**Plate-loaded belt squat machine**

**Who and why**
- For gyms and home lifters who want heavy squats without a bar on the spine. The load hangs from a hip belt, which we supply.
- Customers use their own weight plates: 50 mm bore, up to 450 mm across.

**Goals**
- Plates in use: 350 kg. Spare plates stored on the machine: 200 kg. User: 150 kg. Nothing may yield.
- The belt carries 0.4 to 0.7 of the plates' weight throughout the travel, so that ordinary plates give fine steps. The user can change the share without tools.
- At least 600 mm of travel where the belt attaches, with a cushioned bottom end.
- The load parks at a height where the user can hook in. It stays parked until the user has lifted it. One hand works the control, with under 50 N when unloaded.
- Holds for both hands, each good for a 500 N pull.
- Stance from 250 mm between the feet to 900 mm over them; 450 mm of standing length; step-up no more than 80 mm.

**Constraints**
- Within 1,800 x 1,400 x 1,150 mm, without belt and plates.
- No more than 100 kg.
- Free-standing, and steady with plates on one side only. Two M10 floor anchors are optional.
- Indoors, 5 to 40 °C, damp air and sweat.
- Two people assemble it on site with hand tools.

**Volume and supply**
- 1,000 a year.
- We are a gym equipment maker with machining, welding, tube and sheet work, and coating. Outside firms supply castings, forgings, mouldings, cables, upholstery, springs and standard hardware.

The designer's answer:

**What the loads come to**

The simplest belt squat hangs the plates on a pin under the belt. A 450 mm plate then has to pass between the feet, and the brief wants them as close as 250 mm. The belt would also carry the plates' full weight, not 0.4 to 0.7 of it. So the plates go on a lever, away from the feet.

The belt must pull further from the pivot than the plates do. With the plates at the far end the share would exceed one. I put the pivot on a post at the end the user faces, the plates near the arm's middle, and the belt at its tip between two foot plates. The carrier sits 727 mm from the pivot and three hook holes lie at 1,238, 1,318 and 1,398 mm. The horns stand above the arm, so the share changes as it turns: 0.62 at worst on the inner hole at the bottom, 0.46 on the outer hole at the top.

The horns cannot come much nearer the user. At the bottom of the travel a 450 mm plate passes about 30 mm behind the foot plates.

The worst belt pull is at the bottom on the inner hole: 3,434 N x 0.62 = 2.13 kN, plus about 0.1 kN from the arm, so 2.23 kN. With a 150 kg user the foot plates carry 1.47 + 2.23 = 3.7 kN, and I let one foot take it all.

**Arm and horns**

The arm is 76.2 x 50.8 x 3 mm S355 tube on edge. The outer hook hole bends it most: beside the carrier it sees 2.0 kN x 0.64 m = 1.28 kN·m, about 120 MPa at the bolt holes even if the welded crush tubes carry nothing.

Each training horn takes 175 kg. One 38.1 x 5 mm bar makes both, rising 5° outward so that plates stay on. The load's middle lies 258 mm beyond the strut: 1,717 N x 258 mm / 3,820 mm³ = 116 MPa. Hung at the very tip it would be 206 MPa, against 355. The storage bar uses the same tube. Polypropylene sleeves of 49 mm suit the 50 mm bores.

**A pivot that does not wag**

The bearings are 120 mm apart inside a 135 mm housing, and the outer hook hole is nearly 12 times as far away. Plain bushes with 0.15 mm of play would let the tip wander about 1.7 mm to each side. I use two 6205 ball bearings on a 25 mm shaft. The housing is bored right through after welding, so both seats are in line, and circlips serve as shoulders. The fork has 0.6 mm of play to slide over the bearings, which the end screws close.

One horn full and the other empty sets the bearings' spacing. At 93 mm they would see 0.72 kN·m / 93 mm = 7.7 kN, and with about 0.5 kN of direct load that passes their static rating of 7.8 kN. At 120 mm it is 6.0 + 0.5 = 6.5 kN. The instructions still say to load the sides in turn.

**Parking 3 kN**

Parked, the arm slopes up 6° and its catch peg carries about 3 kN. A pin pushed through the arm would need its holes lined up while the user balances the load. Two hooks hanging from a shaft between the uprights accept the peg from anywhere above their tips. The peg must rise about 34 mm before the hooks can leave, so a loaded hook cannot be pulled off.

A tension spring swings the hooks clear once the peg is up, and a lever brings them back. Each hook is 10 mm S355. Its shank, 26 mm wide at the seat, sees about 50 MPa. Nylon sleeves on the peg help it slide off the pointed tips. They sit over knurled bands, because nylon grows in damp heat.

**Standing on it**

The base is 50.8 mm square tube on 15 mm feet under 5 mm plates, a step of 70.8 mm. Each plate is 516 x 410 mm, with 184 mm between them and 1,004 mm over both. A brace halves the plate's clear length to 188 mm. With 3.7 kN across the middle of one half: 3,700 x 188 / 4 / 1,150 mm³ = 151 MPa, against 235.

The uprights stand 227 mm apart, face to face, with the arm between them. Their heads lean 25° away from the user and carry the handles.

**How it is made and bought**

At 1,000 a year, sawn tube and laser-cut plate in welding jigs suit the steelwork. This asks for stock sections, vent holes, round corners and clearance holes. Fork, saddle and bracket are bent on a press brake, with inside radii no tighter than the sheet thickness. Shafts, bushes and grip collars are turned. The horn sleeves are cut from extruded tube. Foot caps and pivot rings are injection moulded, with draft; bumper and buffers are compression moulded.

I buy bearings, circlips, tube plugs, fasteners and the belt's hardware. The chain is rated at 4 kN, the D-rings at 3 kN each, the quick link at 10 kN and the hook at 11 kN.

**Putting it together**

Eight weldments are coated before anything is pressed in: ground frame, connecting frame, rear stand, arm, carrier, two uprights and latch. On site the connecting frame bolts to the ground frame and the rear stand to that. The fork slides over the housing and the shaft goes through. The hanging plate and carrier follow. One upright goes on, then the latch and its shaft, then the other upright, the spring and the belt.

**Check against the brief**

- Size: met, 1,613 x 1,248 x 1,038 mm, against 1,800 x 1,400 x 1,150.
- Mass: met, under 90 kg by adding up the pieces, against 100.
- Plates, storage and user: met by the sums above, with 56 MPa in the storage bar. A load test on the first sample must confirm them.
- Plate fit: met, 49 mm sleeves and room for 450 mm plates.
- Belt share: met, 0.46 to 0.62 over all holes and the whole travel, changed by moving the hook.
- Travel: met, 777 mm at the inner hole and 877 mm at the outer, against 600.
- Parking: missed. A seated peg holds until lifted, but one balanced on a hook's tip may drop (below). The hook holes then wait 480 to 500 mm above the floor; whether that suits short and tall users is to be tested. The lever needs an estimated 44 N at worst; to be tested.
- Handholds: met. 500 N at the grip's outer end gives 101 MPa in the handle, against 235.
- Stance and step: met, with the sizes above: 184 mm between the plates against 250, 1,004 over them against 900, 516 long against 450, and a step of 70.8 against 80.
- One side loaded: steady on paper, and the pivot bearings see 6.5 kN against a static rating of 7.8 kN. With the arm up, 175 kg acts about 23 mm outside the line from the side foot to the rear anchor, 4 kg·m, while the machine's own weight gives more than 30 kg·m the other way.
- Anchors: met. The rear foot takes two M10, clamped on steel down to the floor.
- Damp and sweat: missed. Most steel is coated or plated and the bearings are shielded, but the shafts, circlips and latch spring are only blackened, which holds off little rust. Before release they need stainless steel or a plating that suits their fits; to be tested. The plastics and rubber suit 5 to 40 °C.
- Assembly: met, with bolted joints and factory-pressed bearings. The heaviest unit for two people to lift, the ground frame with its foot plates, adds up to about 35 kg.

Weak spots remain, and none of the changes called for above and below is in the model yet:

- The bumper cushions a controlled landing. A full load falling from the parked height brings 350 x 9.81 x 0.23 = 790 J, and I estimate the rubber takes 160 to 250 J before the screw heads are reached. A taller one would bend the horns: the 777 - 600 = 177 mm of travel to spare is 177 x 727 / 1,238 = 104 mm at the plates, so rubber would stop them with at least 2 x 790 J / 104 mm = 15 kN, 4.4 times their weight, and the horns yield at 355 / 116 = 3.1 times. The brief asks for a cushioned end and not for a catch, so before release the hooks must rule out this fall (below), and the instructions say never to let the load drop in a set, which could still bend the horns. That stays open: a damper, or stronger horns with a taller bumper, must be worked out for it.
- There is no cushioned upper stop; the arm would meet the latch tube. A rubber pad has to be added there.
- If the lever is pulled before the user is up, the hooks' flat undersides block the arm until the user sinks again. They must be given a slope by which the rising peg pushes the hooks aside. A peg can also balance on the very tip of a hook. The load then looks parked and may drop once the belt is off, so before release the hooks and peg must be changed until it cannot rest there, and tried with 350 kg. A sharper tip won't do: with a friction of 0.2, the 32 mm sleeve can rest on any tip within a band of about 6 mm. What has to be worked out is a catch that cannot stop halfway under the peg, or a second one that holds a peg that slips.
- The latch spring's end hooks have the closest margin, an estimated 100,000 full pulls. The brief gives no number, so the buyer must be asked how many it has to last.

design.py (build123d, millimetres) builds the pieces and their assembly, and ends with product, the parts list, where each made piece names the folder of its shop programs. Its other words: bodies: what moves as one, the first standing still; joins: how the copies of a body hold; joints: a tree, each at 0 in the pose drawn; after: joints that move first; holds_by: the pair that keeps a setting, or hand, or load; stops: copies that meet at the end of a range; springs: their two ends; order: each copy with the way it comes from, and how far; show: about six seconds of the product at work; slack: loose by nature, but captive; along: threaded on before the wire is fixed; in_place: wound, tied or threaded where it sits; carries: the load of its use; yearly: how many are made in a year; spec: the ratings, loads, sizes and flows of such a product; turn: leaves its place by turning. Part 1 of 2:

FILE: design.py
"""Plate-loaded belt squat machine. x runs from the user's end to the rear post."""
from math import acos, asin, atan2, cos, degrees, hypot, pi, radians, sin, tan

from build123d import *


# Stock. Box tubes: width, height, wall, corner radius. Round tubes: diameter, wall. Walls
TUBE, WIDE, WALL = 50.8, 76.2, 2.5
SQUARE = (TUBE, TUBE, WALL, 5)
FLAT = (WIDE, TUBE, 2, 5)
HEAVY = (WIDE, TUBE, 3, 6)
HEAVY_FLAT = (TUBE, WIDE, *HEAVY[2:])  # the same tube, mitred across its short side
SLIM = (TUBE, 25.4, 2, 4)
STRUT = (31.75, 31.75, 3, 5)
BAR_D, BAR_WALL, LATCH_TUBE_WALL = 38.1, 5, 4
HANDLE_D, HANDLE_WALL = 25.4, 2
THIN, MEDIUM, STOUT, THICK = 5, 6, 8, 10  # plate
BEND_R = 5
SLIP = 0.2  # play of a tube in the hole that it is welded into
STRETCH = 0.97  # bore of rubber sleeves, as made, as a share of their bar
CRUSH_D = 16  # sleeves that keep through bolts from crushing a tube
VENT_D = 8
CLEAR = {6: 6.6, 8: 9, 10: 11, 12: 13}
RIVET_NUT = {6: (9, 12), 8: (11, 12)}  # diameter and length as set
RIVET_NUT_MOUTH = 4  # unthreaded
NUT_PLATE_W, SCREW_PITCH = 40, 90  # tapped plates inside the rails, under the uprights and the bracket
WASHER6_T, WASHER_T, WASHER12_T, SPRING_WASHER_T, SAFETY_WASHER_T, LOCK_NUT_H = 1.6, 2, 2.5, 2.2, 1, 4
SIDES = (-1, 1)

# Ground frame
FLOOR_GAP, FRAME_L, FRAME_W, U_L = 15, 504, 984, 698
LATCH_SHAFT_D, LATCH_SHAFT_L = 25.4, 324
RAIL_Z, RAIL_TOP = FLOOR_GAP + TUBE / 2, FLOOR_GAP + TUBE
FRONT_X, WING_X, CROSS_X = TUBE / 2, FRAME_L - TUBE / 2, U_L - TUBE / 2
SIDE_Y = (FRAME_W - TUBE) / 2
UPRIGHT_Y = LATCH_SHAFT_L / 2 + WALL - TUBE / 2
WING_Y = UPRIGHT_Y + TUBE / 2
DECK_L, DECK_W, DECK_R, DECK_Y, DECK_PITCH = 516, 410, 20, 297, 240
CSK_D, CSK_HOLE_D = 18, 12  # for ISO 10642 M8; the wide hole leaves a land of 2
FOOT_D, FOOT_X, FOOT_Y = 100, 44, 432
SMALL_FOOT_D, SMALL_FOOT_X = 45, 445

# Connecting frame and rear stand
BRACKET_W, BRACKET_L, BRACKET_H, BRACKET_SCREW_Y = 160, 57, 60, SCREW_PITCH / 2
BOLT_Y, TOP_BOLT_Z, FLANGE_TOP, FLANGE_TOP_W = 60, 110, 130, 54
POST_X, POST_TOP, STORAGE_Z, STORAGE_Y = 1560, 504, 463, 84
POST_FRONT = POST_X - WIDE / 2
LINK_L = POST_FRONT - MEDIUM - U_L - THIN
REAR_FOOT_L, REAR_FOOT_MITRE = 606, 36  # its lower wall runs on under the floor anchors
CAP_Y, CAP_SCREW_Y, ANCHOR_Y = 241, 265, 308
ANCHOR_SPACER_D, ANCHOR_SPACER_PRESS, ANCHOR_SPACER_LEAD = 24, 0.1, 0.5  # steel from the foot's wall to the floor
ANCHOR_LAND = 4  # the top of the spacer's boss grips without draft
CAP_L, CAP_WALL, CAP_SLOPE, SCOOP_W, SCOOP_FLOOR = 93, 3, 24, 36, 22
CAP_PLAY, RIB_T = 1.5, 2.4  # the play is that at the mouth; the draft leaves 0.6 of it
CAP_R, PANEL_INSET, PANEL_H, PANEL_T = 5, 16, 54, 1
DRAFT = 0.6
BUMPER_L, BUMPER_W, BUMPER_H, BUMPER_PITCH, BUMPER_SLOPE, BUMPER_INSERT_W = 83, 44.5, 25.4, 32, 20, 30
BUMPER_INSERT_T, BUMPER_BORE = 3, 19  # ISO 7380 M10 heads lie 16 under the rubber's face
HEAD_BORE = 17  # for ISO 4762 M10
PLUG_T, PLUG_DEPTH, PLUG_WALL = 3, 14, 1.5
FIN_H, FIN_T, FIN_TIGHT, FINS_AT = 2, 1, 0.04, (-3, -7, -11)  # drawn as bent to the tube's bore; free, they stand 0.5 further out

# Horns, for weight plates with a 50 mm bore
HORN_D, LONG_SLEEVE, SHORT_SLEEVE, HORN_PLUG_T, HORN_GROOVE = 49, 400, 255, 4, (12, 17)
SLEEVE_BORE = 38.8  # slides over the coated bar
SLEEVE_SCREW_D, SLEEVE_SCREW_AT, SLEEVE_HOLE_D = 4, 25, 7.5  # tight on the bar's underside, its sunk head keys the sleeve
SLEEVE_LEAD = 1.5  # leads plates onto the sleeve
HORN_PLUG_D = HORN_D - 2 * SLEEVE_LEAD
STOP_FLANGE_D, BUFFER_D, BUFFER_T = 72, 76, 26
SOCKET_L = 8  # the buffer grips the sleeve's end, against spinning and rattling
SLEEVE_AT = THIN + BUFFER_T

# Main pivot on two 6205 bearings, inside
PIVOT_X, PIVOT_Z = 1520, 346
SHAFT_D, SHAFT_L, BEARING_D, BEARING_W, INNER_RING_D = 25, 160, 52, 15, 33.6
SHAFT_PLAY, SEAT_PRESS, SHAFT_LEAD, SHAFT_THREAD_L, SHAFT_DRILL_L = 0.02, 0.02, 2, 28, 34
HOUSING_D, HOUSING_L = 62, 135
CIRCLIP_T, CIRCLIP_W, CIRCLIP_GAP, GROOVE_D, GROOVE_W = 2, 4.7, 14, 55, 2.15  # DIN 472 52 x 2, the bearings' shoulders
SPACER_D, SPACER_BORE, SPACER_COLLAR_D, SPACER_COLLAR_L, OUTER_SPACER_L = 32, 26, 50, 40, 6
FORK_H, FORK_L, FORK_R, FORK_STRAIGHT, EAR_R = 90, 68, 12, 28, 30
PILOT_D = 23  # the bore of ears and outer spacers until they are welded
FORK_PLAY = 0.6  # lets the fork slide over the bearings; the pivot screws close it
FORK_W = HOUSING_L + FORK_PLAY + 2 * (OUTER_SPACER_L + STOUT)
INNER_SPACER_L = HOUSING_L - 2 * BEARING_W
BIG_WASHER_D, BIG_WASHER_T, RING_D, RING_T, BOSS_D = 62, 3, 62.5, 5, SPACER_D
PIVOT_CAP_D, PIVOT_CAP_H, PIVOT_CAP_FLOOR = 60, 14, 3

# Arm and carrier: places are (forward from the pivot, above the arm's axis)
PARKED, LOWEST = 6, -12  # the arm's slope
NOSE_AT, NOSE_W, NOSE_TOP, NOSE_BOTTOM = 1089, 64, 45, -77
HANGER_L, HANGER_TOP, HANGER_H, HANGER_TIP_H = 335, 35, 107, 53
EYE_D, EYE_AT, EYE_H, EYE_PITCH, EYE_CHAMFER = 32, 1398, 9, 80, 1
CHEEK_GAP = THICK + 0.6  # room for the coats and the weld's pull, which the bolts close
NOSE_BOLTS = [(1109, 17), (1109, -50), (1177, -38)]
CHEEK_STEPS = [(1127, HANGER_TOP), (1127, 5), (1160, -20), (1196, -20)]
PEG_AT, PEG_L, PEG_SLEEVE_D, PEG_SLEEVE_L = 826, 194, 32, 52
PEG_SLEEVE_BORE, PEG_SLEEVE_LEAD = HANDLE_D - 0.1, 1  # nylon, 0.26 tight on the coated peg
PEG_KNURL_AT, PEG_KNURL_L = 28, 20  # a diamond knurl under each sleeve, from the peg's end and inboard of the hook
PEG_KNURL_D = HANDLE_D + 0.3  # over its crests, which keep the nylon when it swells
PEG_HOLE_D = PEG_KNURL_D + 0.1  # the knurl passes through the arm before the peg is welded
CARRIER_AT, SADDLE_L, TOP_BOLTS, SIDE_BOLTS = 727, 130, 32, 50
SADDLE_GAP = TUBE + 1  # room for the coats and the bends' spread, which the side bolts close
SADDLE_DROP = 26
SADDLE_W = SADDLE_GAP + 2 * THIN
HORN_H, HORN_BEND_Y, HORN_BEND_R, HORN_RISE, HORN_FLANGE_AT = 166, 105, 150, 5, 84
HORN_L = HORN_FLANGE_AT + SLEEVE_AT + LONG_SLEEVE
STRUT_H, STRUT_ANGLE = 5, 52
COPE_ANGLE = STRUT_ANGLE - HORN_RISE
STRUT_L = ((HORN_H - STRUT_H) * cos(radians(HORN_RISE))
           - (HORN_BEND_Y - SADDLE_W / 2) * sin(radians(HORN_RISE))) / sin(radians(COPE_ANGLE))

# Uprights, grips and latch
UPRIGHT_X, KNEE_Z, LEAN, HEAD_L, HANDLE_AT = 582, 831, 25, 214, 179
SHOE_L = 120
STUB_L, LATCH_X, LATCH_Z = 104, 680, 798
GRIP_D, GRIP_L, GRIP_Y, COLLAR_D, COLLAR_BORE = 30, 140, 175, 34, 26
GRIP_RING_L, GRIP_CAP_L, GRIP_CAP_DEPTH, SET_SCREW_D, SET_SCREW_L = 11, 23, 19, 3, 4
GRIP_SEAT_L = GRIP_RING_L + GRIP_L + GRIP_CAP_DEPTH - 1
LEVER_LEAN, LEVER_GRIP_AT = 15, 26
BUSH_D, BUSH_L, BUSH_FLANGE_T, BUSH_PRESS, LATCH_PLAY, LATCH_END_PLAY = 32, 15, 3, 0.07, 0.15, 2
LATCH_TUBE_L = 2 * (UPRIGHT_Y - TUBE / 2 - BUSH_FLANGE_T) - LATCH_END_PLAY
HOOK_Y, HOOK_R, HOOK_L, HOOK_HEEL, HOOK_TIP, HOOK_TIP_W, HOOK_RAMP, HOOK_PLAY = 78, 25, 401, 38, 32, 11, 22, 1.5
HOOK_POINT = 12  # the tip ends in a plain point, which leaves a peg no flat to perch on
STOP_X, STOP_Z, STOP_D, STOP_L, STOP_SLEEVE_D, STOP_SLEEVE_L = 572, 483, 19, 50, 26, 22
BACK_STOP_X, BACK_STOP_Z, LUG_Y, LUG_L, LUG_R = 717, 750, -117, 46, 14  # ends the lever's pull and spares the spring
TAB_X, TAB_W, TAB_L, SPRING_Z, SPRING_HOLE_AT, SPRING_HOLE_D = 569, 18, 45, 650, 16, 6
SPRING_D, SPRING_WIRE, SPRING_COILS, SPRING_FREE = 16, 1.2, 12.25, 43  # the quarter coil crosses its hooks
SPRING_X = TAB_X + 1.8  # its hook bears on the rear of the tab's hole
SPRING_L = LATCH_X - SPRING_HOLE_AT - SPRING_X
WELD_NUT_H, WELD_COLLAR_D, WELD_COLLAR_H, WELD_NUT_HOLE_D = 6.5, 10.4, 0.9, 10.5  # DIN 929 M8 and the hole for its collar

# Hook, chain and belt
CROOK_R, CROOK_D, CLEVIS_AT, PIN_D, CLEVIS_W, CLEVIS_GAP, CLEVIS_D = 26, 20, 60, 10, 28, 9, 26
LINK_WIRE, LINK_PITCH, LINK_W, LINKS = 6, 30, 12, 5
QUICK_WIRE, QUICK_R, QUICK_L, QUICK_GAP, QUICK_GAP_AT, QUICK_NUT_L = 10, 15.25, 48.5, 12, 6, 28
DEE_WIRE, DEE_R, DEE_CORNER = 6, 29, 3.5
BELT_R, STRAP_W, STRAP_T, STRAP_OPEN, STRAP_END, STRAP_TAIL = 185, 50, 2, 30, 60, 42
LOOP_R, LOOP_BACK = DEE_WIRE / 2 + 0.1, 25
PAD_T, PAD_H, PAD_END_H, PAD_ARC, PAD_FULL, PAD_TAPER = 5, 165, 60, 97, 40, 57
BINDING_T, BINDING_W = 1, 9

ON_BASE = (Align.CENTER, Align.CENTER, Align.MIN)
FROM_START = (Align.MIN, Align.CENTER)


def at(origin, x_dir=(1, 0, 0), z_dir=(0, 0, 1)):
    return Plane(origin, x_dir, z_dir).location


def facing(origin, z_dir):
    return Plane(origin, z_dir=z_dir).location


def arm_at(slope):
    """The arm's own frame: x forward along it, y above it, z across."""
    return at((PIVOT_X, 0, PIVOT_Z), (-1, 0, 0), (0, 1, 0)) * Rot(0, 0, slope)


ARM = arm_at(PARKED)
LATCH = at((LATCH_X, 0, LATCH_Z), (1, 0, 0), (0, -1, 0))  # x rearward, y up
PEG_SEAT = (LATCH.inverse() * ARM * Pos(PEG_AT, 0)).position
BUMPER_UNDER = WIDE / 2 + BUMPER_H + THICK
BUMPER_AT = (PIVOT_X - CROSS_X - BUMPER_UNDER * sin(radians(LOWEST))) / cos(radians(LOWEST))
BUMPER_SEAT = arm_at(LOWEST) * at((BUMPER_AT, -BUMPER_UNDER, 0), z_dir=(0, 1, 0))
PEDESTAL_L = BUMPER_SEAT.position.Z - RAIL_TOP - THIN
SLEEVE_SCREW = facing((BAR_D / 2, 0, -SLEEVE_SCREW_AT), (1, 0, 0))  # from a horn's tip: z outward, x underneath


# ---- Stock shapes

def box_tube(section, length, start=0, end=0):
    """A box tube along x; its ends are mitred about z."""
    w, h, wall, r = section
    with BuildPart() as tube:
        with BuildSketch(Plane.YZ.offset(-w)):
            RectangleRounded(w, h, r)
            RectangleRounded(w - 2 * wall, h - 2 * wall, r - wall, mode=Mode.SUBTRACT)
        extrude(amount=length + 2 * w)
        split(bisect_by=Plane((0, 0, 0), z_dir=(1, -tan(radians(start)), 0)))
        split(bisect_by=Plane((length, 0, 0), z_dir=(-1, tan(radians(end)), 0)))
    return tube.part


def rod(d, length):
    with BuildPart() as bar:
        Cylinder(d / 2, length, align=ON_BASE)
    return bar.part


def ring(outside, bore, length):
    """A round tube or washer standing on z = 0."""
    with BuildPart() as tube:
        with BuildSketch():
            Circle(outside / 2)
            Circle(bore / 2, mode=Mode.SUBTRACT)
        extrude(amount=length)
    return tube.part


def turned(*outline):
    """A (radius, z) outline revolved about z."""
    with BuildPart() as body:
        with BuildSketch(Plane.XZ):
            Polygon(*outline, align=None)
        revolve(axis=Axis.Z)
    return body.part


def drill(d, xs, way="z", wall=0):
    """Cross holes along a tube that is being built: right through, or in its wall on the + or - side."""
    turn = Rot(-90, 0, 0) if way == "y" else Rot(0, 0, 0)
    with Locations(*[Pos(x, 0, 0) * turn * Pos(0, 0, wall * WIDE) for x in xs]):
        add(Solid.make_cylinder(d / 2, 2 * WIDE, Plane.XY.offset(-WIDE)), mode=Mode.SUBTRACT)


def mirrored(*points):
    """A half outline with its mirror image about x = 0."""
    return [*points, *[(-x, y) for x, y in reversed(points)]]


# ---- Ground frame

def make_front_rail():
    with BuildPart() as rail:
        add(box_tube(SQUARE, 2 * SIDE_Y, -45, 45))
        drill(RIVET_NUT[8][0], [SIDE_Y + s * DECK_Y + t * DECK_PITCH / 2 for s in SIDES for t in SIDES], wall=1)
    return rail.part


def make_side_rail():
    return box_tube(SQUARE, WING_X - FRONT_X, -45, 45)


def make_wing_rail():
    with BuildPart() as rail:
        add(box_tube(SQUARE, SIDE_Y - WING_Y, 0, 45))
        drill(RIVET_NUT[8][0], [DECK_Y - WING_Y])
    return rail.part


def make_inner_rail():
    with BuildPart() as rail:
        add(box_tube(SQUARE, CROSS_X - TUBE, 0, 45))
        drill(CLEAR[10], [UPRIGHT_X - TUBE + s * SCREW_PITCH / 2 for s in (-1, 0, 1)])  # two screws and a plug weld
    return rail.part


def make_cross_rail():
    with BuildPart() as rail:
        add(box_tube(SQUARE, 2 * UPRIGHT_Y, -45, 45))
        drill(CLEAR[10], [UPRIGHT_Y + s * SCREW_PITCH / 2 for s in (-1, 0, 1)], wall=1)  # as in the inner rails
        drill(CRUSH_D + SLIP, [UPRIGHT_Y + s * BOLT_Y for s in SIDES], "y")
    return rail.part


def make_brace():  # under each foot plate
    length = SIDE_Y - TUBE / 2 - WING_Y
    with BuildPart() as brace:
        add(box_tube(SLIM, length))
        drill(VENT_D, [length / 2], "y", wall=-1)
    return brace.part


def make_nut_plate():
    with BuildPart() as plate:
        with BuildSketch():
            RectangleRounded(SHOE_L, NUT_PLATE_W, THIN)
        extrude(amount=THICK)
        with GridLocations(SCREW_PITCH, 0, 2, 1):
            Hole(10 / 2)  # M10
    return plate.part


def make_short_crush_tube():
    return ring(CRUSH_D, CLEAR[10], TUBE)


def make_long_crush_tube():
    return ring(CRUSH_D, CLEAR[10], WIDE)


def make_foot_disc():
    return ring(FOOT_D, VENT_D, THIN)


def make_foot_pad():
    return rod(FOOT_D, FLOOR_GAP - THIN)


def make_small_foot_disc():
    return ring(SMALL_FOOT_D, VENT_D, THIN)


def make_small_foot_pad():
    return rod(SMALL_FOOT_D, FLOOR_GAP - THIN)


DECK_SCREWS = [(FRONT_X, -DECK_PITCH / 2), (FRONT_X, DECK_PITCH / 2), (WING_X, 0)]


def make_foot_plate():
    with BuildPart() as plate:
        with BuildSketch(), Locations((FRAME_L / 2, 0)):
            RectangleRounded(DECK_L, DECK_W, DECK_R)
        extrude(amount=THIN)
        with Locations(*[(x, y, THIN) for x, y in DECK_SCREWS]):
            CounterSinkHole(CSK_HOLE_D / 2, CSK_D / 2, counter_sink_angle=90)
    return plate.part


# ---- Connecting frame

def make_link_tube():
    return box_tube(FLAT, LINK_L)


def make_bracket():
    """Origin: the inside corner, on the cross rail's upper rear edge."""
    with BuildPart() as bracket:
        with BuildSketch(Plane.XZ) as section:
            with Locations((THIN, THIN)):
                Rectangle(BRACKET_L, BRACKET_H, align=Align.MAX)
            Rectangle(BRACKET_L, BRACKET_H, align=Align.MAX, mode=Mode.SUBTRACT)
            fillet(section.vertices().sort_by_distance((THIN, THIN))[0], BEND_R + THIN)
            fillet(section.vertices().sort_by_distance((0, 0))[0], BEND_R)
        extrude(amount=BRACKET_W / 2, both=True)
        fillet(bracket.edges().filter_by(Axis.Z).group_by(Axis.X)[0]
               + bracket.edges().filter_by(Axis.X).group_by(Axis.Z)[0], THIN)
        with Locations(*[(-TUBE / 2, s * BRACKET_SCREW_Y) for s in SIDES],
                       *[facing((0, s * BOLT_Y, -TUBE / 2), (1, 0, 0)) for s in SIDES]):
            Hole(CLEAR[10] / 2)
    return bracket.part


REAR_BOLTS = [(-BOLT_Y, RAIL_Z), (BOLT_Y, RAIL_Z), (0, TOP_BOLT_Z)]


def make_rear_flange():
    with BuildPart() as flange:
        with BuildSketch() as outline:
            Polygon(*mirrored((BRACKET_W / 2, RAIL_TOP + THIN - BRACKET_H), (BRACKET_W / 2, RAIL_TOP),
                              (FLANGE_TOP_W / 2, FLANGE_TOP)), align=None)
            fillet(outline.vertices(), MEDIUM)
            with Locations(*REAR_BOLTS, (0, RAIL_Z)):  # the middle hole vents the tube
                Circle(CLEAR[10] / 2, mode=Mode.SUBTRACT)
        extrude(amount=MEDIUM)
    return flange.part


def make_pedestal():
    return box_tube(SLIM, PEDESTAL_L, 0, LOWEST)


def make_bumper_plate():
    with BuildPart() as plate:
        with BuildSketch() as outline:
            Circle(BUMPER_L / 2 + 1)
            Rectangle(2 * BUMPER_L, BUMPER_W + 2, mode=Mode.INTERSECT)
            fillet(outline.vertices(), THIN)
        extrude(amount=THICK)
        with GridLocations(BUMPER_PITCH, 0, 2, 1):
            Hole(10 / 2)  # M10
        Hole(VENT_D / 2)
    return plate.part


def make_bumper_insert():  # the screws clamp this, and not the rubber
    with BuildPart() as insert:
        with BuildSketch():
            SlotCenterToCenter(BUMPER_PITCH, BUMPER_INSERT_W)
            with GridLocations(BUMPER_PITCH, 0, 2, 1):
                Circle(CLEAR[10] / 2, mode=Mode.SUBTRACT)
        extrude(amount=BUMPER_INSERT_T)
    return insert.part


def make_bumper():
    with BuildPart() as bumper:
        Cone(BUMPER_L / 2, BUMPER_L / 2 - BUMPER_H * tan(radians(BUMPER_SLOPE)), BUMPER_H, align=ON_BASE)
        with BuildSketch():
            Rectangle(2 * BUMPER_L, BUMPER_W)
        extrude(amount=BUMPER_H, taper=2, mode=Mode.INTERSECT)
        fillet(bumper.edges().filter_by(lambda e: e.center().Z > 1), 3)
        add(make_bumper_insert(), mode=Mode.SUBTRACT)
        with GridLocations(BUMPER_PITCH, 0, 2, 1):
            Hole(BUMPER_BORE / 2)
    return bumper.part


# ---- Rear stand

def make_rear_foot():
    """Its +y wall lies below."""
    with BuildPart() as foot:
        add(box_tube(HEAVY_FLAT, REAR_FOOT_L, -REAR_FOOT_MITRE, REAR_FOOT_MITRE))
        drill(CRUSH_D + SLIP, [REAR_FOOT_L / 2 + s * BOLT_Y for s in SIDES])
        drill(RIVET_NUT[6][0], [REAR_FOOT_L / 2 + s * CAP_SCREW_Y for s in SIDES], "y", wall=1)
        drill(CLEAR[10], [REAR_FOOT_L / 2 + s * ANCHOR_Y for s in SIDES], "y", wall=1)
    return foot.part


def make_post():
    with BuildPart() as post:
        add(box_tube(HEAVY, POST_TOP - RAIL_TOP))
        drill(CRUSH_D + SLIP, [TOP_BOLT_Z - RAIL_TOP], "y")
        drill(BAR_D + SLIP, [STORAGE_Z - RAIL_TOP])
        with Locations((PIVOT_Z - RAIL_TOP, PIVOT_X - POST_X)):
            Hole(HOUSING_D / 2)
    return post.part


GROOVES_AT = (BEARING_W + CIRCLIP_T - GROOVE_W, HOUSING_L - BEARING_W - CIRCLIP_T)


def make_housing():
    with BuildPart() as housing:
        add(ring(HOUSING_D, BEARING_D - SEAT_PRESS, HOUSING_L))  # N7 for 6205, bored right through after welding
        with Locations(*[(0, 0, z) for z in GROOVES_AT]):
            Cylinder(GROOVE_D / 2, GROOVE_W, align=ON_BASE, mode=Mode.SUBTRACT)
        ends = housing.edges().filter_by(GeomType.CIRCLE).group_by(Axis.Z)
        chamfer(ends[0] + ends[-1], 0.5)
    return housing.part


STORAGE_BAR_L = 2 * (STORAGE_Y + SLEEVE_AT + SHORT_SLEEVE)

STORAGE_BAR_SCREWS = [tip * SLEEVE_SCREW for tip in (Rot(180, 0, 0), Pos(0, 0, STORAGE_BAR_L))]


def make_storage_bar():
    with BuildPart() as bar:
        add(ring(BAR_D, BAR_D - 2 * BAR_WALL, STORAGE_BAR_L))
        with Locations(*STORAGE_BAR_SCREWS):
            Hole(SLEEVE_SCREW_D / 2, 2 * BAR_WALL)  # M4
    return bar.part


CAP_W, CAP_H = WIDE + 2 * (CAP_PLAY + CAP_WALL), RAIL_TOP + CAP_PLAY + CAP_WALL
CAP_TOE = Plane((0, 0, CAP_L), z_dir=(0, -sin(radians(CAP_SLOPE)), -cos(radians(CAP_SLOPE))))
CAP_LEVEL = Rot(-DRAFT, 0, 0)  # the sole and the tube's bed share one draft, and lie level on the floor

def cap_scoop(grow=0):
    """The recess in the foot cap's toe for an M10 floor anchor."""
    floor, anchor, half = SCOOP_FLOOR, ANCHOR_Y - CAP_Y, SCOOP_W / 2 + grow
    with BuildPart() as scoop:
        with BuildSketch(Plane.XZ.offset(-floor)) as outline:
            Polygon(*mirrored((half, anchor - half), (half + 2, CAP_L)), align=None)
            fillet(outline.vertices().group_by(Axis.Y)[0], half - 2)
        extrude(amount=-CAP_H)
    return scoop.part.moved(Pos(0, -grow, 0)).rotate(Axis((0, floor, anchor), (1, 0, 0)), DRAFT)


def cap_sole():  # three pockets between ribs, the screw's hole, and the anchor spacer's boss
    ceiling, pitch = FLOOR_GAP - CAP_WALL, (CAP_W - CAP_WALL - 1) / 3
    hole, lean = (ANCHOR_SPACER_D - ANCHOR_SPACER_PRESS) / 2, tan(radians(2 * DRAFT))
    bed, top = FLOOR_GAP + 1, SCOOP_FLOOR + 2
    with BuildPart() as sole:
        with BuildSketch(Plane.XZ.offset(-ceiling)), Locations((0, CAP_WALL)), GridLocations(pitch, 0, 3, 1):
            RectangleRounded(pitch - RIB_T, CAP_L + 30, 2, align=(Align.CENTER, Align.MIN))
        extrude(amount=ceiling + 1, taper=-2 * DRAFT)
        split(bisect_by=CAP_TOE.offset(CAP_WALL))
        with Locations(facing((0, -1, ANCHOR_Y - CAP_Y), (0, 1, 0))):
            Cone(hole + CAP_WALL, hole + CAP_WALL + FLOOR_GAP * lean, FLOOR_GAP, align=ON_BASE, mode=Mode.SUBTRACT)
            # The bore runs on through the scoop's floor, so that the anchor's ISO 7089 M10 washer lies on the steel
            add(turned((0, 0), (hole + (bed - ANCHOR_LAND) * lean, 0), (hole, bed - ANCHOR_LAND), (hole, bed),
                       (hole - (top - bed) * lean, top), (0, top)))
        with BuildSketch(Plane.XZ.offset(-ceiling)), Locations((0, CAP_SCREW_Y - CAP_Y)):
            Circle(CLEAR[6] / 2)
        extrude(amount=-CAP_WALL - 1)
    return CAP_LEVEL * sole.part


def make_foot_cap():
    """Mouth on z = 0, the toe toward +z, the sole on y = 0."""
    with BuildPart() as pocket:
        with BuildSketch(), Locations((0, RAIL_Z + CAP_PLAY / 2)):
            RectangleRounded(WIDE + 2 * CAP_PLAY, TUBE + CAP_PLAY, 3)
        extrude(amount=CAP_L, taper=DRAFT)
        split(bisect_by=CAP_TOE.offset(CAP_WALL))
        add(cap_scoop(CAP_WALL - 0.5), mode=Mode.SUBTRACT)
    with BuildPart() as panels:
        with BuildSketch(), Locations((0, (PANEL_H + CAP_R + 1) / 2)):
            Rectangle(CAP_W + 2 * PANEL_T, PANEL_H - CAP_R - 1)
        extrude(amount=CAP_L, taper=DRAFT)
        split(bisect_by=CAP_TOE.offset(PANEL_INSET))
        fillet(panels.edges().filter_by(Axis.X).sort_by(Axis.Z)[-2], CAP_R)
    with BuildPart() as cap:
        with BuildSketch(), Locations((0, CAP_H / 2)):
            RectangleRounded(CAP_W, CAP_H, CAP_R)
        extrude(amount=CAP_L, taper=DRAFT)
        split(bisect_by=CAP_TOE)
        fillet(cap.faces().filter_by(CAP_TOE)[0].edges(), CAP_WALL)
        add(panels.part)
        add([pocket.part, cap_scoop(), cap_sole()], mode=Mode.SUBTRACT)
    return cap.part


def make_anchor_spacer():  # knurled, and pressed into the cap's boss until it meets the foot
    with BuildPart() as spacer:
        add(ring(ANCHOR_SPACER_D, CLEAR[10], FLOOR_GAP))
        chamfer(spacer.edges().filter_by(GeomType.CIRCLE).group_by(SortBy.RADIUS)[-1], ANCHOR_SPACER_LEAD)
    return spacer.part


# ---- Horns

def make_stop_flange():
    return ring(STOP_FLANGE_D, BAR_D + SLIP, THIN)


def make_buffer():
    with BuildPart() as buffer:
        add(ring(BUFFER_D, round(BAR_D * STRETCH), BUFFER_T))
        fillet(buffer.edges().filter_by(GeomType.CIRCLE).group_by(SortBy.RADIUS)[-1], 2)
        chamfer(buffer.edges().group_by(Axis.Z)[0].sort_by(SortBy.RADIUS)[0], 5)  # clears the flange's weld
        with Locations((0, 0, BUFFER_T)):
            CounterSinkHole(round(HORN_D * STRETCH) / 2, HORN_D / 2 + 0.5, SOCKET_L, counter_sink_angle=90)
    return buffer.part


def horn_sleeve(length):
    with BuildPart() as sleeve:
        add(ring(HORN_D, SLEEVE_BORE, length))
        chamfer(sleeve.edges().group_by(Axis.Z)[-1].sort_by(SortBy.RADIUS)[-1], SLEEVE_LEAD)
        with Locations(Pos(0, 0, length) * SLEEVE_SCREW):
            Hole(SLEEVE_HOLE_D / 2, 2 * BAR_WALL)
    return sleeve.part


def make_long_sleeve():
    return horn_sleeve(SOCKET_L + LONG_SLEEVE)


def make_short_sleeve():
    return horn_sleeve(SOCKET_L + SHORT_SLEEVE)


# ---- Arm and pivot, drawn in the arm's frame

def make_arm_tube():
    with BuildPart() as arm:
        add(box_tube(HEAVY, NOSE_AT - THICK - FORK_L))
        drill(PEG_HOLE_D, [PEG_AT - FORK_L])
        drill(CRUSH_D + SLIP, [CARRIER_AT - FORK_L + s * SIDE_BOLTS for s in SIDES])
        drill(CRUSH_D + SLIP, [CARRIER_AT - FORK_L + s * TOP_BOLTS for s in SIDES], "y")
    return arm.part


def fork_ear(length):
    """An ear round the pivot, widening to the web's height."""
    corner = (FORK_L - FORK_STRAIGHT, FORK_H / 2)
    touch = degrees(atan2(corner[1], corner[0]) + acos(EAR_R / hypot(*corner)))
    x, y = EAR_R * cos(radians(touch)), EAR_R * sin(radians(touch))
    with BuildSketch(mode=Mode.PRIVATE) as ear:
        with BuildLine():
            Polyline((x, y), corner, (length, corner[1]), (length, -corner[1]), (corner[0], -corner[1]), (x, -y))
            ThreePointArc((x, -y), (-EAR_R, 0), (x, y))
        make_face()
        fillet(ear.vertices().group_by(Axis.X)[1], 20)
    return ear.sketch


def make_fork():
    with BuildPart() as fork:
        with BuildSketch(Plane.XZ):
            RectangleRounded(2 * FORK_L, FORK_W, FORK_R + STOUT)
            RectangleRounded(2 * (FORK_L - STOUT), FORK_W - 2 * STOUT, FORK_R, mode=Mode.SUBTRACT)
        extrude(amount=FORK_H / 2, both=True)
        extrude(fork_ear(FORK_L), amount=FORK_W, both=True, mode=Mode.INTERSECT)
        Hole(SHAFT_D / 2)
    return fork.part


def make_nose_plate():
    with BuildPart() as plate:
        with BuildSketch(), Locations((0, (NOSE_TOP + NOSE_BOTTOM) / 2)):
            RectangleRounded(NOSE_W, NOSE_TOP - NOSE_BOTTOM, THICK)
        extrude(amount=THICK)
    return plate.part


def hanger_underside(x):
    return x, HANGER_TOP - HANGER_H + (HANGER_H - HANGER_TIP_H) * (x - NOSE_AT) / HANGER_L


def make_cheek():
    with BuildPart() as cheek:
        with BuildSketch() as outline:
            Polygon(hanger_underside(NOSE_AT), hanger_underside(CHEEK_STEPS[-1][0]), *reversed(CHEEK_STEPS),
                    (NOSE_AT, HANGER_TOP), align=None)
            fillet(outline.vertices().filter_by(lambda v: v.X > NOSE_AT + 1), MEDIUM)
            with Locations(*NOSE_BOLTS):
                Circle(CLEAR[12] / 2, mode=Mode.SUBTRACT)
        extrude(amount=THIN)
    return cheek.part


EYES = [(EYE_AT - i * EYE_PITCH, EYE_H) for i in range(3)]


def make_hanging_plate():
    rear, tip = NOSE_AT + 1, NOSE_AT + HANGER_L
    with BuildPart() as plate:
        with BuildSketch() as outline:
            Polygon(hanger_underside(rear), hanger_underside(tip), (tip, HANGER_TOP), (rear, HANGER_TOP), align=None)
            fillet(outline.vertices().group_by(Axis.X)[-1], 18)
            fillet(outline.vertices().group_by(Axis.X)[0], THIN)
            with Locations(*NOSE_BOLTS):
                Circle(CLEAR[12] / 2, mode=Mode.SUBTRACT)
        extrude(amount=THICK)
        with Locations(*EYES), Locations(Pos(0, 0, THICK), Rot(180, 0, 0)):
            CounterSinkHole(EYE_D / 2, EYE_D / 2 + EYE_CHAMFER, counter_sink_angle=90)
    return plate.part


def make_catch_peg():
    return rod(HANDLE_D, PEG_L)


def make_peg_sleeve():
    with BuildPart() as sleeve:
        Cylinder(PEG_SLEEVE_D / 2, PEG_SLEEVE_L, align=ON_BASE)
        with Locations((0, 0, PEG_SLEEVE_L)):
            CounterSinkHole(PEG_SLEEVE_BORE / 2, PEG_SLEEVE_BORE / 2 + PEG_SLEEVE_LEAD, counter_sink_angle=90)
    return sleeve.part


def tapped_shaft(d, length):
    """A chamfered shaft with an M10 thread in each end."""
    point = 8.5 / 2 * tan(radians(20))
    with BuildPart() as shaft:
        Cylinder(d / 2, length, align=ON_BASE)
        chamfer(shaft.edges().filter_by(GeomType.CIRCLE), SHAFT_LEAD)
        with Locations(Pos(), Pos(0, 0, length) * Rot(180, 0, 0)):
            add(turned((0, 0), (5, 0), (5, SHAFT_THREAD_L), (8.5 / 2, SHAFT_THREAD_L), (8.5 / 2, SHAFT_DRILL_L),
                       (0, SHAFT_DRILL_L + point)), mode=Mode.SUBTRACT)
    return shaft.part


def make_pivot_shaft():
    return tapped_shaft(SHAFT_D - SHAFT_PLAY, SHAFT_L)


def make_inner_spacer():  # its collar centres it in the housing until the shaft goes in
    with BuildPart() as spacer:
        Cylinder(SPACER_D / 2, INNER_SPACER_L)
        Cylinder(SPACER_COLLAR_D / 2, SPACER_COLLAR_L)
        Hole(SPACER_BORE / 2)
    return spacer.part


def make_outer_spacer():  # welded inside the fork's ear and reamed with it
    return ring(SPACER_D, SHAFT_D, OUTER_SPACER_L)


def make_big_washer():
    return ring(BIG_WASHER_D, 10.5, BIG_WASHER_T)


def make_pivot_ring():
    bore, rim = BOSS_D / 2 + SLIP, RING_D / 2
    with BuildPart() as trim:
        with BuildSketch(Plane.XZ) as section:  # cored from behind
            Polygon((bore, 0), (bore + RIB_T, 0), (bore + RIB_T + 0.2, RING_T / 2), (rim - RIB_T - 0.2, RING_T / 2),
                    (rim - RIB_T, 0), (rim, 0), (rim - 0.05, RING_T), (bore + 0.2, RING_T), align=None)
            fillet(section.vertices().group_by(Axis.Y)[1], 1)
        revolve(axis=Axis.Z)
    return trim.part


PIVOT_CAP_FACE = [(HEAD_BORE / 2 + 4, PIVOT_CAP_H), (PIVOT_CAP_D / 2 - 1, RING_T + 4), (PIVOT_CAP_D / 2, RING_T + 3)]


def make_pivot_cap():
    return turned((CLEAR[10] / 2, 0), (BOSS_D / 2, 0), (BOSS_D / 2, RING_T), (PIVOT_CAP_D / 2, RING_T),
                  *reversed(PIVOT_CAP_FACE), (HEAD_BORE / 2, PIVOT_CAP_H), (HEAD_BORE / 2, PIVOT_CAP_FLOOR),
                  (CLEAR[10] / 2, PIVOT_CAP_FLOOR))


# ---- Weight carrier

def make_saddle():
    """Round the arm's axis, open toward -y."""
    with BuildPart() as saddle:
        with BuildSketch(Plane.YZ):
            with Locations((WIDE / 2 + THIN, 0)):
                RectangleRounded(2 * WIDE, SADDLE_W, BEND_R + THIN, align=(Align.MAX, Align.CENTER))
            with Locations((WIDE / 2, 0)):
                RectangleRounded(2 * WIDE, SADDLE_GAP, BEND_R, align=(Align.MAX, Align.CENTER), mode=Mode.SUBTRACT)
        extrude(amount=SADDLE_L / 2, both=True)
        split(bisect_by=Plane.ZX.offset(-SADDLE_DROP))
        fillet(saddle.edges().filter_by(Axis.Z).group_by(Axis.Y)[0], THICK)
        drill(CLEAR[10], [-SIDE_BOLTS, SIDE_BOLTS])
        drill(CLEAR[10], [-TOP_BOLTS, TOP_BOLTS], "y")
        drill(VENT_D, [0])
    return saddle.part


def make_strut():
    with BuildPart() as strut:
        add(box_tube(STRUT, STRUT_L, STRUT_ANGLE, COPE_ANGLE - 90))
        with Locations(facing((STRUT_L, 0, 0), Vector(1, 0, 0).rotate(Axis.Z, -COPE_ANGLE))):
            Hole(BAR_D / 2)
    return strut.part


HORN_BAR_SCREWS = [Rot(0, turn, 0) * Pos(HORN_BEND_Y, 0) * Rot(0, 0, HORN_RISE) * at((HORN_L, 0, 0), (0, -1, 0), (1, 0, 0)) * SLEEVE_SCREW
                   for turn in (0, 180)]


def make_horn_bar():
    tip = Vector(HORN_BEND_Y, 0) + Vector(HORN_L, 0).rotate(Axis.Z, HORN_RISE)
    with BuildPart() as bar:
        with BuildLine() as path:
            FilletPolyline(*mirrored((tip.X, tip.Y), (HORN_BEND_Y, 0)), radius=HORN_BEND_R)
        with BuildSketch(Plane(tip, z_dir=Vector(1, 0, 0).rotate(Axis.Z, HORN_RISE))):
            Circle(BAR_D / 2)
            Circle(BAR_D / 2 - BAR_WALL, mode=Mode.SUBTRACT)
        sweep(path=path.wire())
        with Locations(*HORN_BAR_SCREWS):
            Hole(SLEEVE_SCREW_D / 2, 2 * BAR_WALL)  # M4
    return bar.part


# ---- Uprights and grips

def make_shoe():
    with BuildPart() as shoe:
        with BuildSketch():
            RectangleRounded(SHOE_L, TUBE, THIN)
            with GridLocations(SCREW_PITCH / 2, 0, 3, 1):  # the middle hole vents the column
                Circle(CLEAR[10] / 2, mode=Mode.SUBTRACT)
        extrude(amount=STOUT)
    return shoe.part


def make_column():
    return box_tube(SQUARE, KNEE_Z - RAIL_TOP - STOUT, 0, -LEAN / 2)


def upright_head(side):
    with BuildPart() as head:
        add(box_tube(SQUARE, HEAD_L, LEAN / 2))
        drill(HANDLE_D + SLIP, [HANDLE_AT], wall=side)
    return head.part


def make_right_head():
    return upright_head(-1)


def make_left_head():
    return upright_head(1)


def make_stub():
    """Its +z wall faces the latch."""
    x = LATCH_X - UPRIGHT_X - TUBE / 2
    with BuildPart() as stub:
        add(box_tube(SQUARE, STUB_L))
        drill(LATCH_SHAFT_D + SLIP, [x], wall=1)
        drill(CLEAR[10], [x], wall=-1)
        drill(WELD_NUT_HOLE_D, [x], "y")  # through, so that one piece serves both sides
    return stub.part


HANDLE_Y = UPRIGHT_Y - TUBE / 2 + WALL  # it butts on the head's inner wall


def make_handle():
    return ring(HANDLE_D, HANDLE_D - 2 * HANDLE_WALL, GRIP_Y + GRIP_SEAT_L - HANDLE_Y)


def make_grip():
    return ring(GRIP_D, round(HANDLE_D * STRETCH, 1), GRIP_L)


SET_SCREWS = [Rot(0, 0, a) * facing((HANDLE_D / 2 + SET_SCREW_L, 0, GRIP_RING_L / 2), (1, 0, 0)) for a in (0, 90)]


def grip_collar(length, depth):
    with BuildPart() as collar:
        Cylinder(COLLAR_D / 2, length, align=ON_BASE)
        chamfer(collar.edges().filter_by(GeomType.CIRCLE), 1)
        Cylinder(COLLAR_BORE / 2, depth, align=ON_BASE, mode=Mode.SUBTRACT)
        with Locations(*SET_SCREWS):
            Cylinder(SET_SCREW_D / 2, 3 * SET_SCREW_L, mode=Mode.SUBTRACT)
    return collar.part


def make_grip_ring():
    return grip_collar(GRIP_RING_L, GRIP_RING_L)


def make_grip_cap():
    return grip_collar(GRIP_CAP_L, GRIP_CAP_DEPTH)


def make_stop_peg():
    return rod(STOP_D, STOP_L)


def make_stop_sleeve():
    return ring(STOP_SLEEVE_D, round(STOP_D * STRETCH, 1), STOP_SLEEVE_L)


def make_stop_lug():
    """Round the back stop's peg; its top edge is welded under the stub."""
    top, rear = LATCH_Z - TUBE / 2 - BACK_STOP_Z, UPRIGHT_X + TUBE / 2 + STUB_L - THIN - BACK_STOP_X
    with BuildPart() as lug:
        with BuildSketch() as outline:
            Polygon((rear, top), (rear - LUG_L, top), (-LUG_R, -LUG_R), (LUG_R, -LUG_R), (LUG_R, LUG_R - THIN), align=None)
            fillet(outline.vertices().filter_by(lambda v: v.Y < top - 1), STOUT)
        extrude(amount=STOUT)
    return lug.part


def make_tab():
    with BuildPart() as tab:
        with BuildSketch() as outline:
            Rectangle(TAB_L, TAB_W, align=FROM_START)
            fillet(outline.vertices().group_by(Axis.X)[-1], 3)
            with Locations((UPRIGHT_Y - TUBE / 2 - HOOK_Y, 0)):
                Circle(SPRING_HOLE_D / 2, mode=Mode.SUBTRACT)
        extrude(amount=THIN)
    return tab.part


# ---- Latch

def make_latch_tube():  # reamed right through for the bushes
    return ring(BAR_D, BUSH_D, LATCH_TUBE_L)


def make_latch_hook():
    """Hangs from the shaft; the seat cradles the peg's sleeve and the tip's ramp leads it in."""
    r = PEG_SLEEVE_D / 2 + HOOK_PLAY
    ramp = Vector(0, 1).rotate(Axis.Z, -HOOK_RAMP)
    out = ramp.rotate(Axis.Z, -90)
    seat = PEG_SEAT - PEG_SEAT.normalized() * HOOK_PLAY
    lip = seat + out * r
    tip = lip + ramp * (HOOK_TIP - r + r * sin(radians(HOOK_RAMP)))
    point = tip + out * HOOK_TIP_W / 2 + ramp * HOOK_POINT
    with BuildPart() as hook:
        with BuildSketch() as outline:
            with BuildLine():
                Polyline(lip, tip, point, tip + out * HOOK_TIP_W, (HOOK_HEEL, -HOOK_L), (-HOOK_R, -HOOK_L), (-HOOK_R, 0))
                ThreePointArc((-HOOK_R, 0), (0, HOOK_R), (HOOK_R, 0))
                Line((HOOK_R, 0), seat - (r, 0))
                ThreePointArc(seat - (r, 0), seat - (0, r), lip)
            make_face()
            fillet(outline.vertices().group_by(Axis.Y)[0], 12)
            fillet(outline.vertices().sort_by_distance(point)[:3], 2)
            Circle((BAR_D + SLIP) / 2, mode=Mode.SUBTRACT)
            with Locations((-SPRING_HOLE_AT, SPRING_Z - LATCH_Z)):
                Circle(SPRING_HOLE_D / 2, mode=Mode.SUBTRACT)
        extrude(amount=THICK)
    return hook.part


def make_lever():
    """Along x from the latch tube's axis."""
    with BuildPart() as lever:
        with Locations(Plane.YZ):
            add(ring(HANDLE_D, HANDLE_D - 2 * HANDLE_WALL, LEVER_GRIP_AT + GRIP_SEAT_L))
        Hole(BAR_D / 2)
    return lever.part


def make_bush():
    seat, bore = (BUSH_D + BUSH_PRESS) / 2, LATCH_SHAFT_D / 2
    return turned((bore, 0), (BAR_D / 2, 0), (BAR_D / 2, BUSH_FLANGE_T), (seat, BUSH_FLANGE_T),
                  (seat, BUSH_FLANGE_T + BUSH_L - 1), (seat - 0.5, BUSH_FLANGE_T + BUSH_L), (bore, BUSH_FLANGE_T + BUSH_L))


def make_latch_shaft():
    return tapped_shaft(LATCH_SHAFT_D - LATCH_PLAY, LATCH_SHAFT_L)


def make_spring():
    with BuildPart() as spring:
        add(ring(SPRING_D, SPRING_D - 2 * SPRING_WIRE, SPRING_L))
        Box(THIN + 1, 2 * SPRING_D, TAB_W - 2, mode=Mode.SUBTRACT)
        with Locations((0, 0, SPRING_L)):
            Box(2 * SPRING_D, THICK + 1, 2 * (HOOK_R - SPRING_HOLE_AT + 1), mode=Mode.SUBTRACT)
    return spring.part

# ---- Belt, round its own centre with the opening toward +x

def pad_height(angle):
    """The pad's height at an angle from the middle of the back."""
    share = min(max((abs(angle) - PAD_FULL) / PAD_TAPER, 0), 1)
    return PAD_END_H + (PAD_H - PAD_END_H) * (1 + cos(pi * share)) / 2

def belt_panel(radius, thickness, inset=0):
    """The pad's outline, less an inset, wrapped round the waist."""
    arc = PAD_ARC - degrees(inset / BELT_R)
    with BuildPart(mode=Mode.PRIVATE) as panel:
        for angle in [arc * i / 20 for i in range(-20, 21)]:
            with BuildSketch(Plane.XZ.rotated((0, 0, 180 + angle))), Locations((radius, 0)):
                Rectangle(thickness, pad_height(angle) - 2 * inset, align=FROM_START)
        loft()
    return panel.part


def make_belt_pad():
    return belt_panel(BELT_R + STRAP_T, PAD_T)


def make_binding():
    """Tape folded round the pad's edge; the strap presses it flat at the pad's ends."""
    radius = BELT_R + STRAP_T
    with BuildPart() as binding:
        add(belt_panel(radius - BINDING_T, PAD_T + 2 * BINDING_T, -BINDING_T))
        add(belt_panel(radius - PAD_T, 3 * PAD_T, BINDING_W - BINDING_T), mode=Mode.SUBTRACT)
        add(make_belt_pad(), mode=Mode.SUBTRACT)
        Cylinder(radius + BINDING_T / 2, STRAP_W, mode=Mode.SUBTRACT)
    return binding.part


LOOP_MID = LOOP_R + STRAP_T / 2
LOOP_RUN = (2 * LOOP_MID * cos(radians(LOOP_BACK)) - STRAP_T - 0.05) / sin(radians(LOOP_BACK))
DEE_AT = Vector(BELT_R + STRAP_T / 2 - LOOP_MID, -STRAP_END).rotate(Axis.Z, STRAP_OPEN)


def make_strap():
    """Each end is folded round a D-ring and sewn back on itself."""
    mid = BELT_R + STRAP_T / 2
    with BuildPart() as strap:
        with BuildLine() as path:
            run = CenterArc((0, 0), mid, 180, STRAP_OPEN - 180)
            for length, bend in ((STRAP_END, -180 - LOOP_BACK), (LOOP_RUN, LOOP_BACK), (STRAP_TAIL, 0)):
                run = Line(run @ 1, run @ 1 + run % 1 * length)
                if bend:
                    run = JernArc(run @ 1, run % 1, LOOP_MID, bend)
        with BuildSketch(Plane.XZ), Locations((-mid, 0)):
            Rectangle(STRAP_T, STRAP_W)
        sweep(path=path.wire())
        mirror(about=Plane.XZ)
    return strap.part


# ---- Bought parts

def wire_loop(path, d):
    with BuildPart(mode=Mode.PRIVATE) as loop:
        with BuildSketch(Plane(path @ 0, z_dir=path % 0)):
            Circle(d / 2)
        sweep(path=path)
    return loop.part


def make_chain():
    """Runs toward -x from the inside of its first link."""
    link = wire_loop(SlotOverall(LINK_PITCH + LINK_WIRE - 0.3, LINK_W + LINK_WIRE).wire(), LINK_WIRE)
    with BuildPart() as chain:
        with Locations(*[Pos(-(i + 0.5) * LINK_PITCH, 0, 0) * Rot(90 * (i + 1), 0, 0) for i in range(LINKS)]):
            add(link)
    return chain.part


def make_quick_link():
    with BuildLine() as path:
        Line((QUICK_GAP_AT + QUICK_GAP / 2, QUICK_R), (QUICK_L / 2, QUICK_R))
        ThreePointArc((QUICK_L / 2, QUICK_R), (QUICK_L / 2 + QUICK_R, 0), (QUICK_L / 2, -QUICK_R))
        Line((QUICK_L / 2, -QUICK_R), (-QUICK_L / 2, -QUICK_R))
        ThreePointArc((-QUICK_L / 2, -QUICK_R), (-QUICK_L / 2 - QUICK_R, 0), (-QUICK_L / 2, QUICK_R))
        Line((-QUICK_L / 2, QUICK_R), (QUICK_GAP_AT - QUICK_GAP / 2, QUICK_R))
    return wire_loop(path.wire(), QUICK_WIRE)


def make_quick_nut():  # it screws over both ends of the gap; plain bore
    with BuildPart() as nut:
        with BuildSketch():
            RegularPolygon(8, 6, major_radius=False)
            Circle(QUICK_WIRE / 2, mode=Mode.SUBTRACT)
        extrude(amount=QUICK_NUT_L / 2, both=True)
    return nut.part


def make_d_ring():
    """The bar lies along y through the origin and the bow points to +x."""
    reach = DEE_AT.Y - QUICK_R + (QUICK_WIRE + DEE_WIRE) / 2 + 0.1
    with BuildSketch() as outline:
        with Locations((reach - DEE_R, 0)):
            Circle(DEE_R)
        Rectangle(2 * DEE_R, 3 * DEE_R, align=FROM_START, mode=Mode.INTERSECT)
        fillet(outline.vertices().group_by(Axis.X)[0], DEE_CORNER)
    return wire_loop(outline.wire(), DEE_WIRE)


def make_belt_hook():
    """The crook lies round the origin, the clevis toward -x."""
    def section(angle, d):
        return Plane(Vector(CROOK_R, 0).rotate(Axis.Z, angle), (0, 0, 1), Vector(0, 1).rotate(Axis.Z, angle)) * Circle(d / 2)

    neck = Plane((CLEVIS_D - CLEVIS_AT - 10, 0, 0), (0, 0, 1), (1, 0, 0)) * Circle(CROOK_D / 2 - 1)
    sections = [neck] + [section(a, d) for a, d in ((-120, CROOK_D), (-90, CROOK_D), (-60, CROOK_D), (-30, CROOK_D), (0, CROOK_D),
                                                    (30, CROOK_D), (60, CROOK_D - 2), (90, CROOK_D - 5), (120, CROOK_D - 10))]
    with BuildPart() as hook:
        loft(sections)
        with BuildSketch(Plane.XZ), Locations((-CLEVIS_AT + 6, 0)):
            SlotCenterToCenter(12, CLEVIS_D)
        extrude(amount=CLEVIS_W / 2, both=True)
        with Locations((-CLEVIS_AT, 0, 0)):
            Box(CLEVIS_D + 1, CLEVIS_GAP, 2 * CLEVIS_D, mode=Mode.SUBTRACT)
        drill(PIN_D + 0.2, [-CLEVIS_AT], "y")
    return hook.part


def make_clevis_pin():
    with BuildPart() as pin:
        add(turned((0, 4), (8, 4), (9, 3), (9, 0), (PIN_D / 2, 0), (PIN_D / 2, -CLEVIS_W - 7), (0, -CLEVIS_W - 7)))
        with Locations(facing((0, 0, -CLEVIS_W - 2), (1, 0, 0))):
            Hole(3.2 / 2)
    return pin.part


def make_split_pin():
    with BuildPart() as pin:
        Cylinder(3.2 / 2, 18)
        with Locations(Pos(0, 0, 11) * Rot(0, 90, 0)):
            Torus(2.8, 1.2)
    return pin.part


def tube_plug(section):
    """A flat plug; its hollow, finned spigot points to -z."""
    w, h, wall, r = section
    with BuildPart() as plug:
        with BuildSketch():
            RectangleRounded(w, h, r)
        extrude(amount=PLUG_T)
        fillet(plug.edges().group_by(Axis.Z)[-1], 1)
        with BuildSketch():
            RectangleRounded(w - 2 * (wall + FIN_H), h - 2 * (wall + FIN_H), r - wall)
        extrude(amount=-PLUG_DEPTH)
        with BuildSketch(*[Plane.XY.offset(z) for z in FINS_AT]):
            RectangleRounded(w - 2 * (wall - FIN_TIGHT), h - 2 * (wall - FIN_TIGHT), r - wall + FIN_TIGHT)
        extrude(amount=-FIN_T)
        with BuildSketch():
            RectangleRounded(w - 2 * (wall + FIN_H + PLUG_WALL), h - 2 * (wall + FIN_H + PLUG_WALL), r - wall - PLUG_WALL)
        extrude(amount=-PLUG_DEPTH, mode=Mode.SUBTRACT)
    return plug.part


def make_horn_plug():
    """A face with a ring groove, on a hollow, finned spigot."""
    bore, groove = BAR_D / 2 - BAR_WALL, HORN_PLUG_T - 1.5
    spigot, crest = bore - FIN_H, bore + FIN_TIGHT
    fins = [p for z in FINS_AT for p in ((spigot, z), (crest, z), (crest, z - FIN_T), (spigot, z - FIN_T))]
    return turned((0, HORN_PLUG_T), (HORN_GROOVE[0], HORN_PLUG_T), *[(r, groove) for r in HORN_GROOVE], (HORN_GROOVE[1], HORN_PLUG_T),
                  (HORN_PLUG_D / 2 - 2, HORN_PLUG_T), (HORN_PLUG_D / 2, HORN_PLUG_T - 2), (HORN_PLUG_D / 2, 0), (spigot, 0), *fins,
                  (spigot, -PLUG_DEPTH), (spigot - PLUG_WALL, -PLUG_DEPTH), (spigot - PLUG_WALL, 0), (0, 0))


def make_hex(flats, height):
    with BuildPart() as head:
        with BuildSketch():
            RegularPolygon(flats / 2, 6, major_radius=False)
        extrude(amount=height)
        add(turned((0, 0), (flats / 2, 0), (flats / 2 + height * 0.8, height / 2), (flats / 2, height), (0, height)), mode=Mode.INTERSECT)
    return head.part


def shank(d, length):
    return turned((0, 0), (d / 2, 0), (d / 2, 0.6 - length), (d / 2 - 0.6, -length), (0, -length))


def make_bolt(d, length):  # ISO 4017
    with BuildPart() as bolt:
        add([make_hex(*{8: (13, 5.3), 10: (16, 6.4), 12: (18, 7.5)}[d]), shank(d, length)])
    return bolt.part


def make_lock_nut(d):  # ISO 7040
    flats, height, top = {10: (16, 8.4, 11.4), 12: (18, 10.8, 14.4)}[d]
    with BuildPart() as nut:
        add(make_hex(flats, height))
        with Locations((0, 0, height)):
            Cone(flats * 0.47, flats * 0.4, top - height, align=ON_BASE)
        Hole(d / 2)
    return nut.part


def make_m8_nut(flats, height):
    with BuildPart() as nut:
        add(make_hex(flats, height))
        Hole(8 / 2)
    return nut.part


def make_weld_nut():  # DIN 929 M8, its projections welded down
    with BuildPart() as nut:
        add([make_hex(14, WELD_NUT_H - WELD_COLLAR_H), rod(WELD_COLLAR_D, WELD_NUT_H)])
        Hole(8 / 2)
    return nut.part


def socket_screw(body, top, key, depth):
    with BuildPart() as screw:
        add(body)
        with BuildSketch(Plane.XY.offset(top)):
            RegularPolygon(key / 2, 6, major_radius=False)
        extrude(amount=-depth, mode=Mode.SUBTRACT)
    return screw.part


def make_cap_screw():  # ISO 4762 M10x30
    return socket_screw([turned((0, 0), (8, 0), (8, 9), (7.1, 10), (0, 10)), shank(10, 30)], 10, 8, 5.5)


def make_sleeve_screw():  # ISO 4762 M4x6
    return socket_screw([turned((0, 0), (3.5, 0), (3.5, 3.6), (3.1, 4), (0, 4)), shank(SLEEVE_SCREW_D, 6)], 4, 3, 2.2)


def make_button_screw():  # ISO 7380 M10x16
    return socket_screw([turned((0, 0), (8.75, 0), (8.75, 0.8), (7.95, 2.2), (3.8, 5.5), (0, 5.5)), shank(10, 16)], 5.5, 6, 3)


def make_countersunk_screw():  # ISO 10642 M8x20
    return socket_screw([turned((0, 0), (8.96, 0), (4, -4.96), (0, -4.96)), shank(8, 20)], 0, 5, 3.5)


def make_set_screw():  # ISO 4026
    return socket_screw(shank(SET_SCREW_D, SET_SCREW_L), 0, 1.5, 1.6)


def make_pan_screw():  # ISO 7045 M6x20
    with BuildPart() as screw:
        add([turned((0, 0), (6, 0), (6, 2), (3.7, 4.6), (0, 4.6)), shank(6, 20)])
        with Locations((0, 0, 4.6)), PolarLocations(0, 2, angular_range=180):
            Box(6, 1.2, 5, mode=Mode.SUBTRACT)
    return screw.part
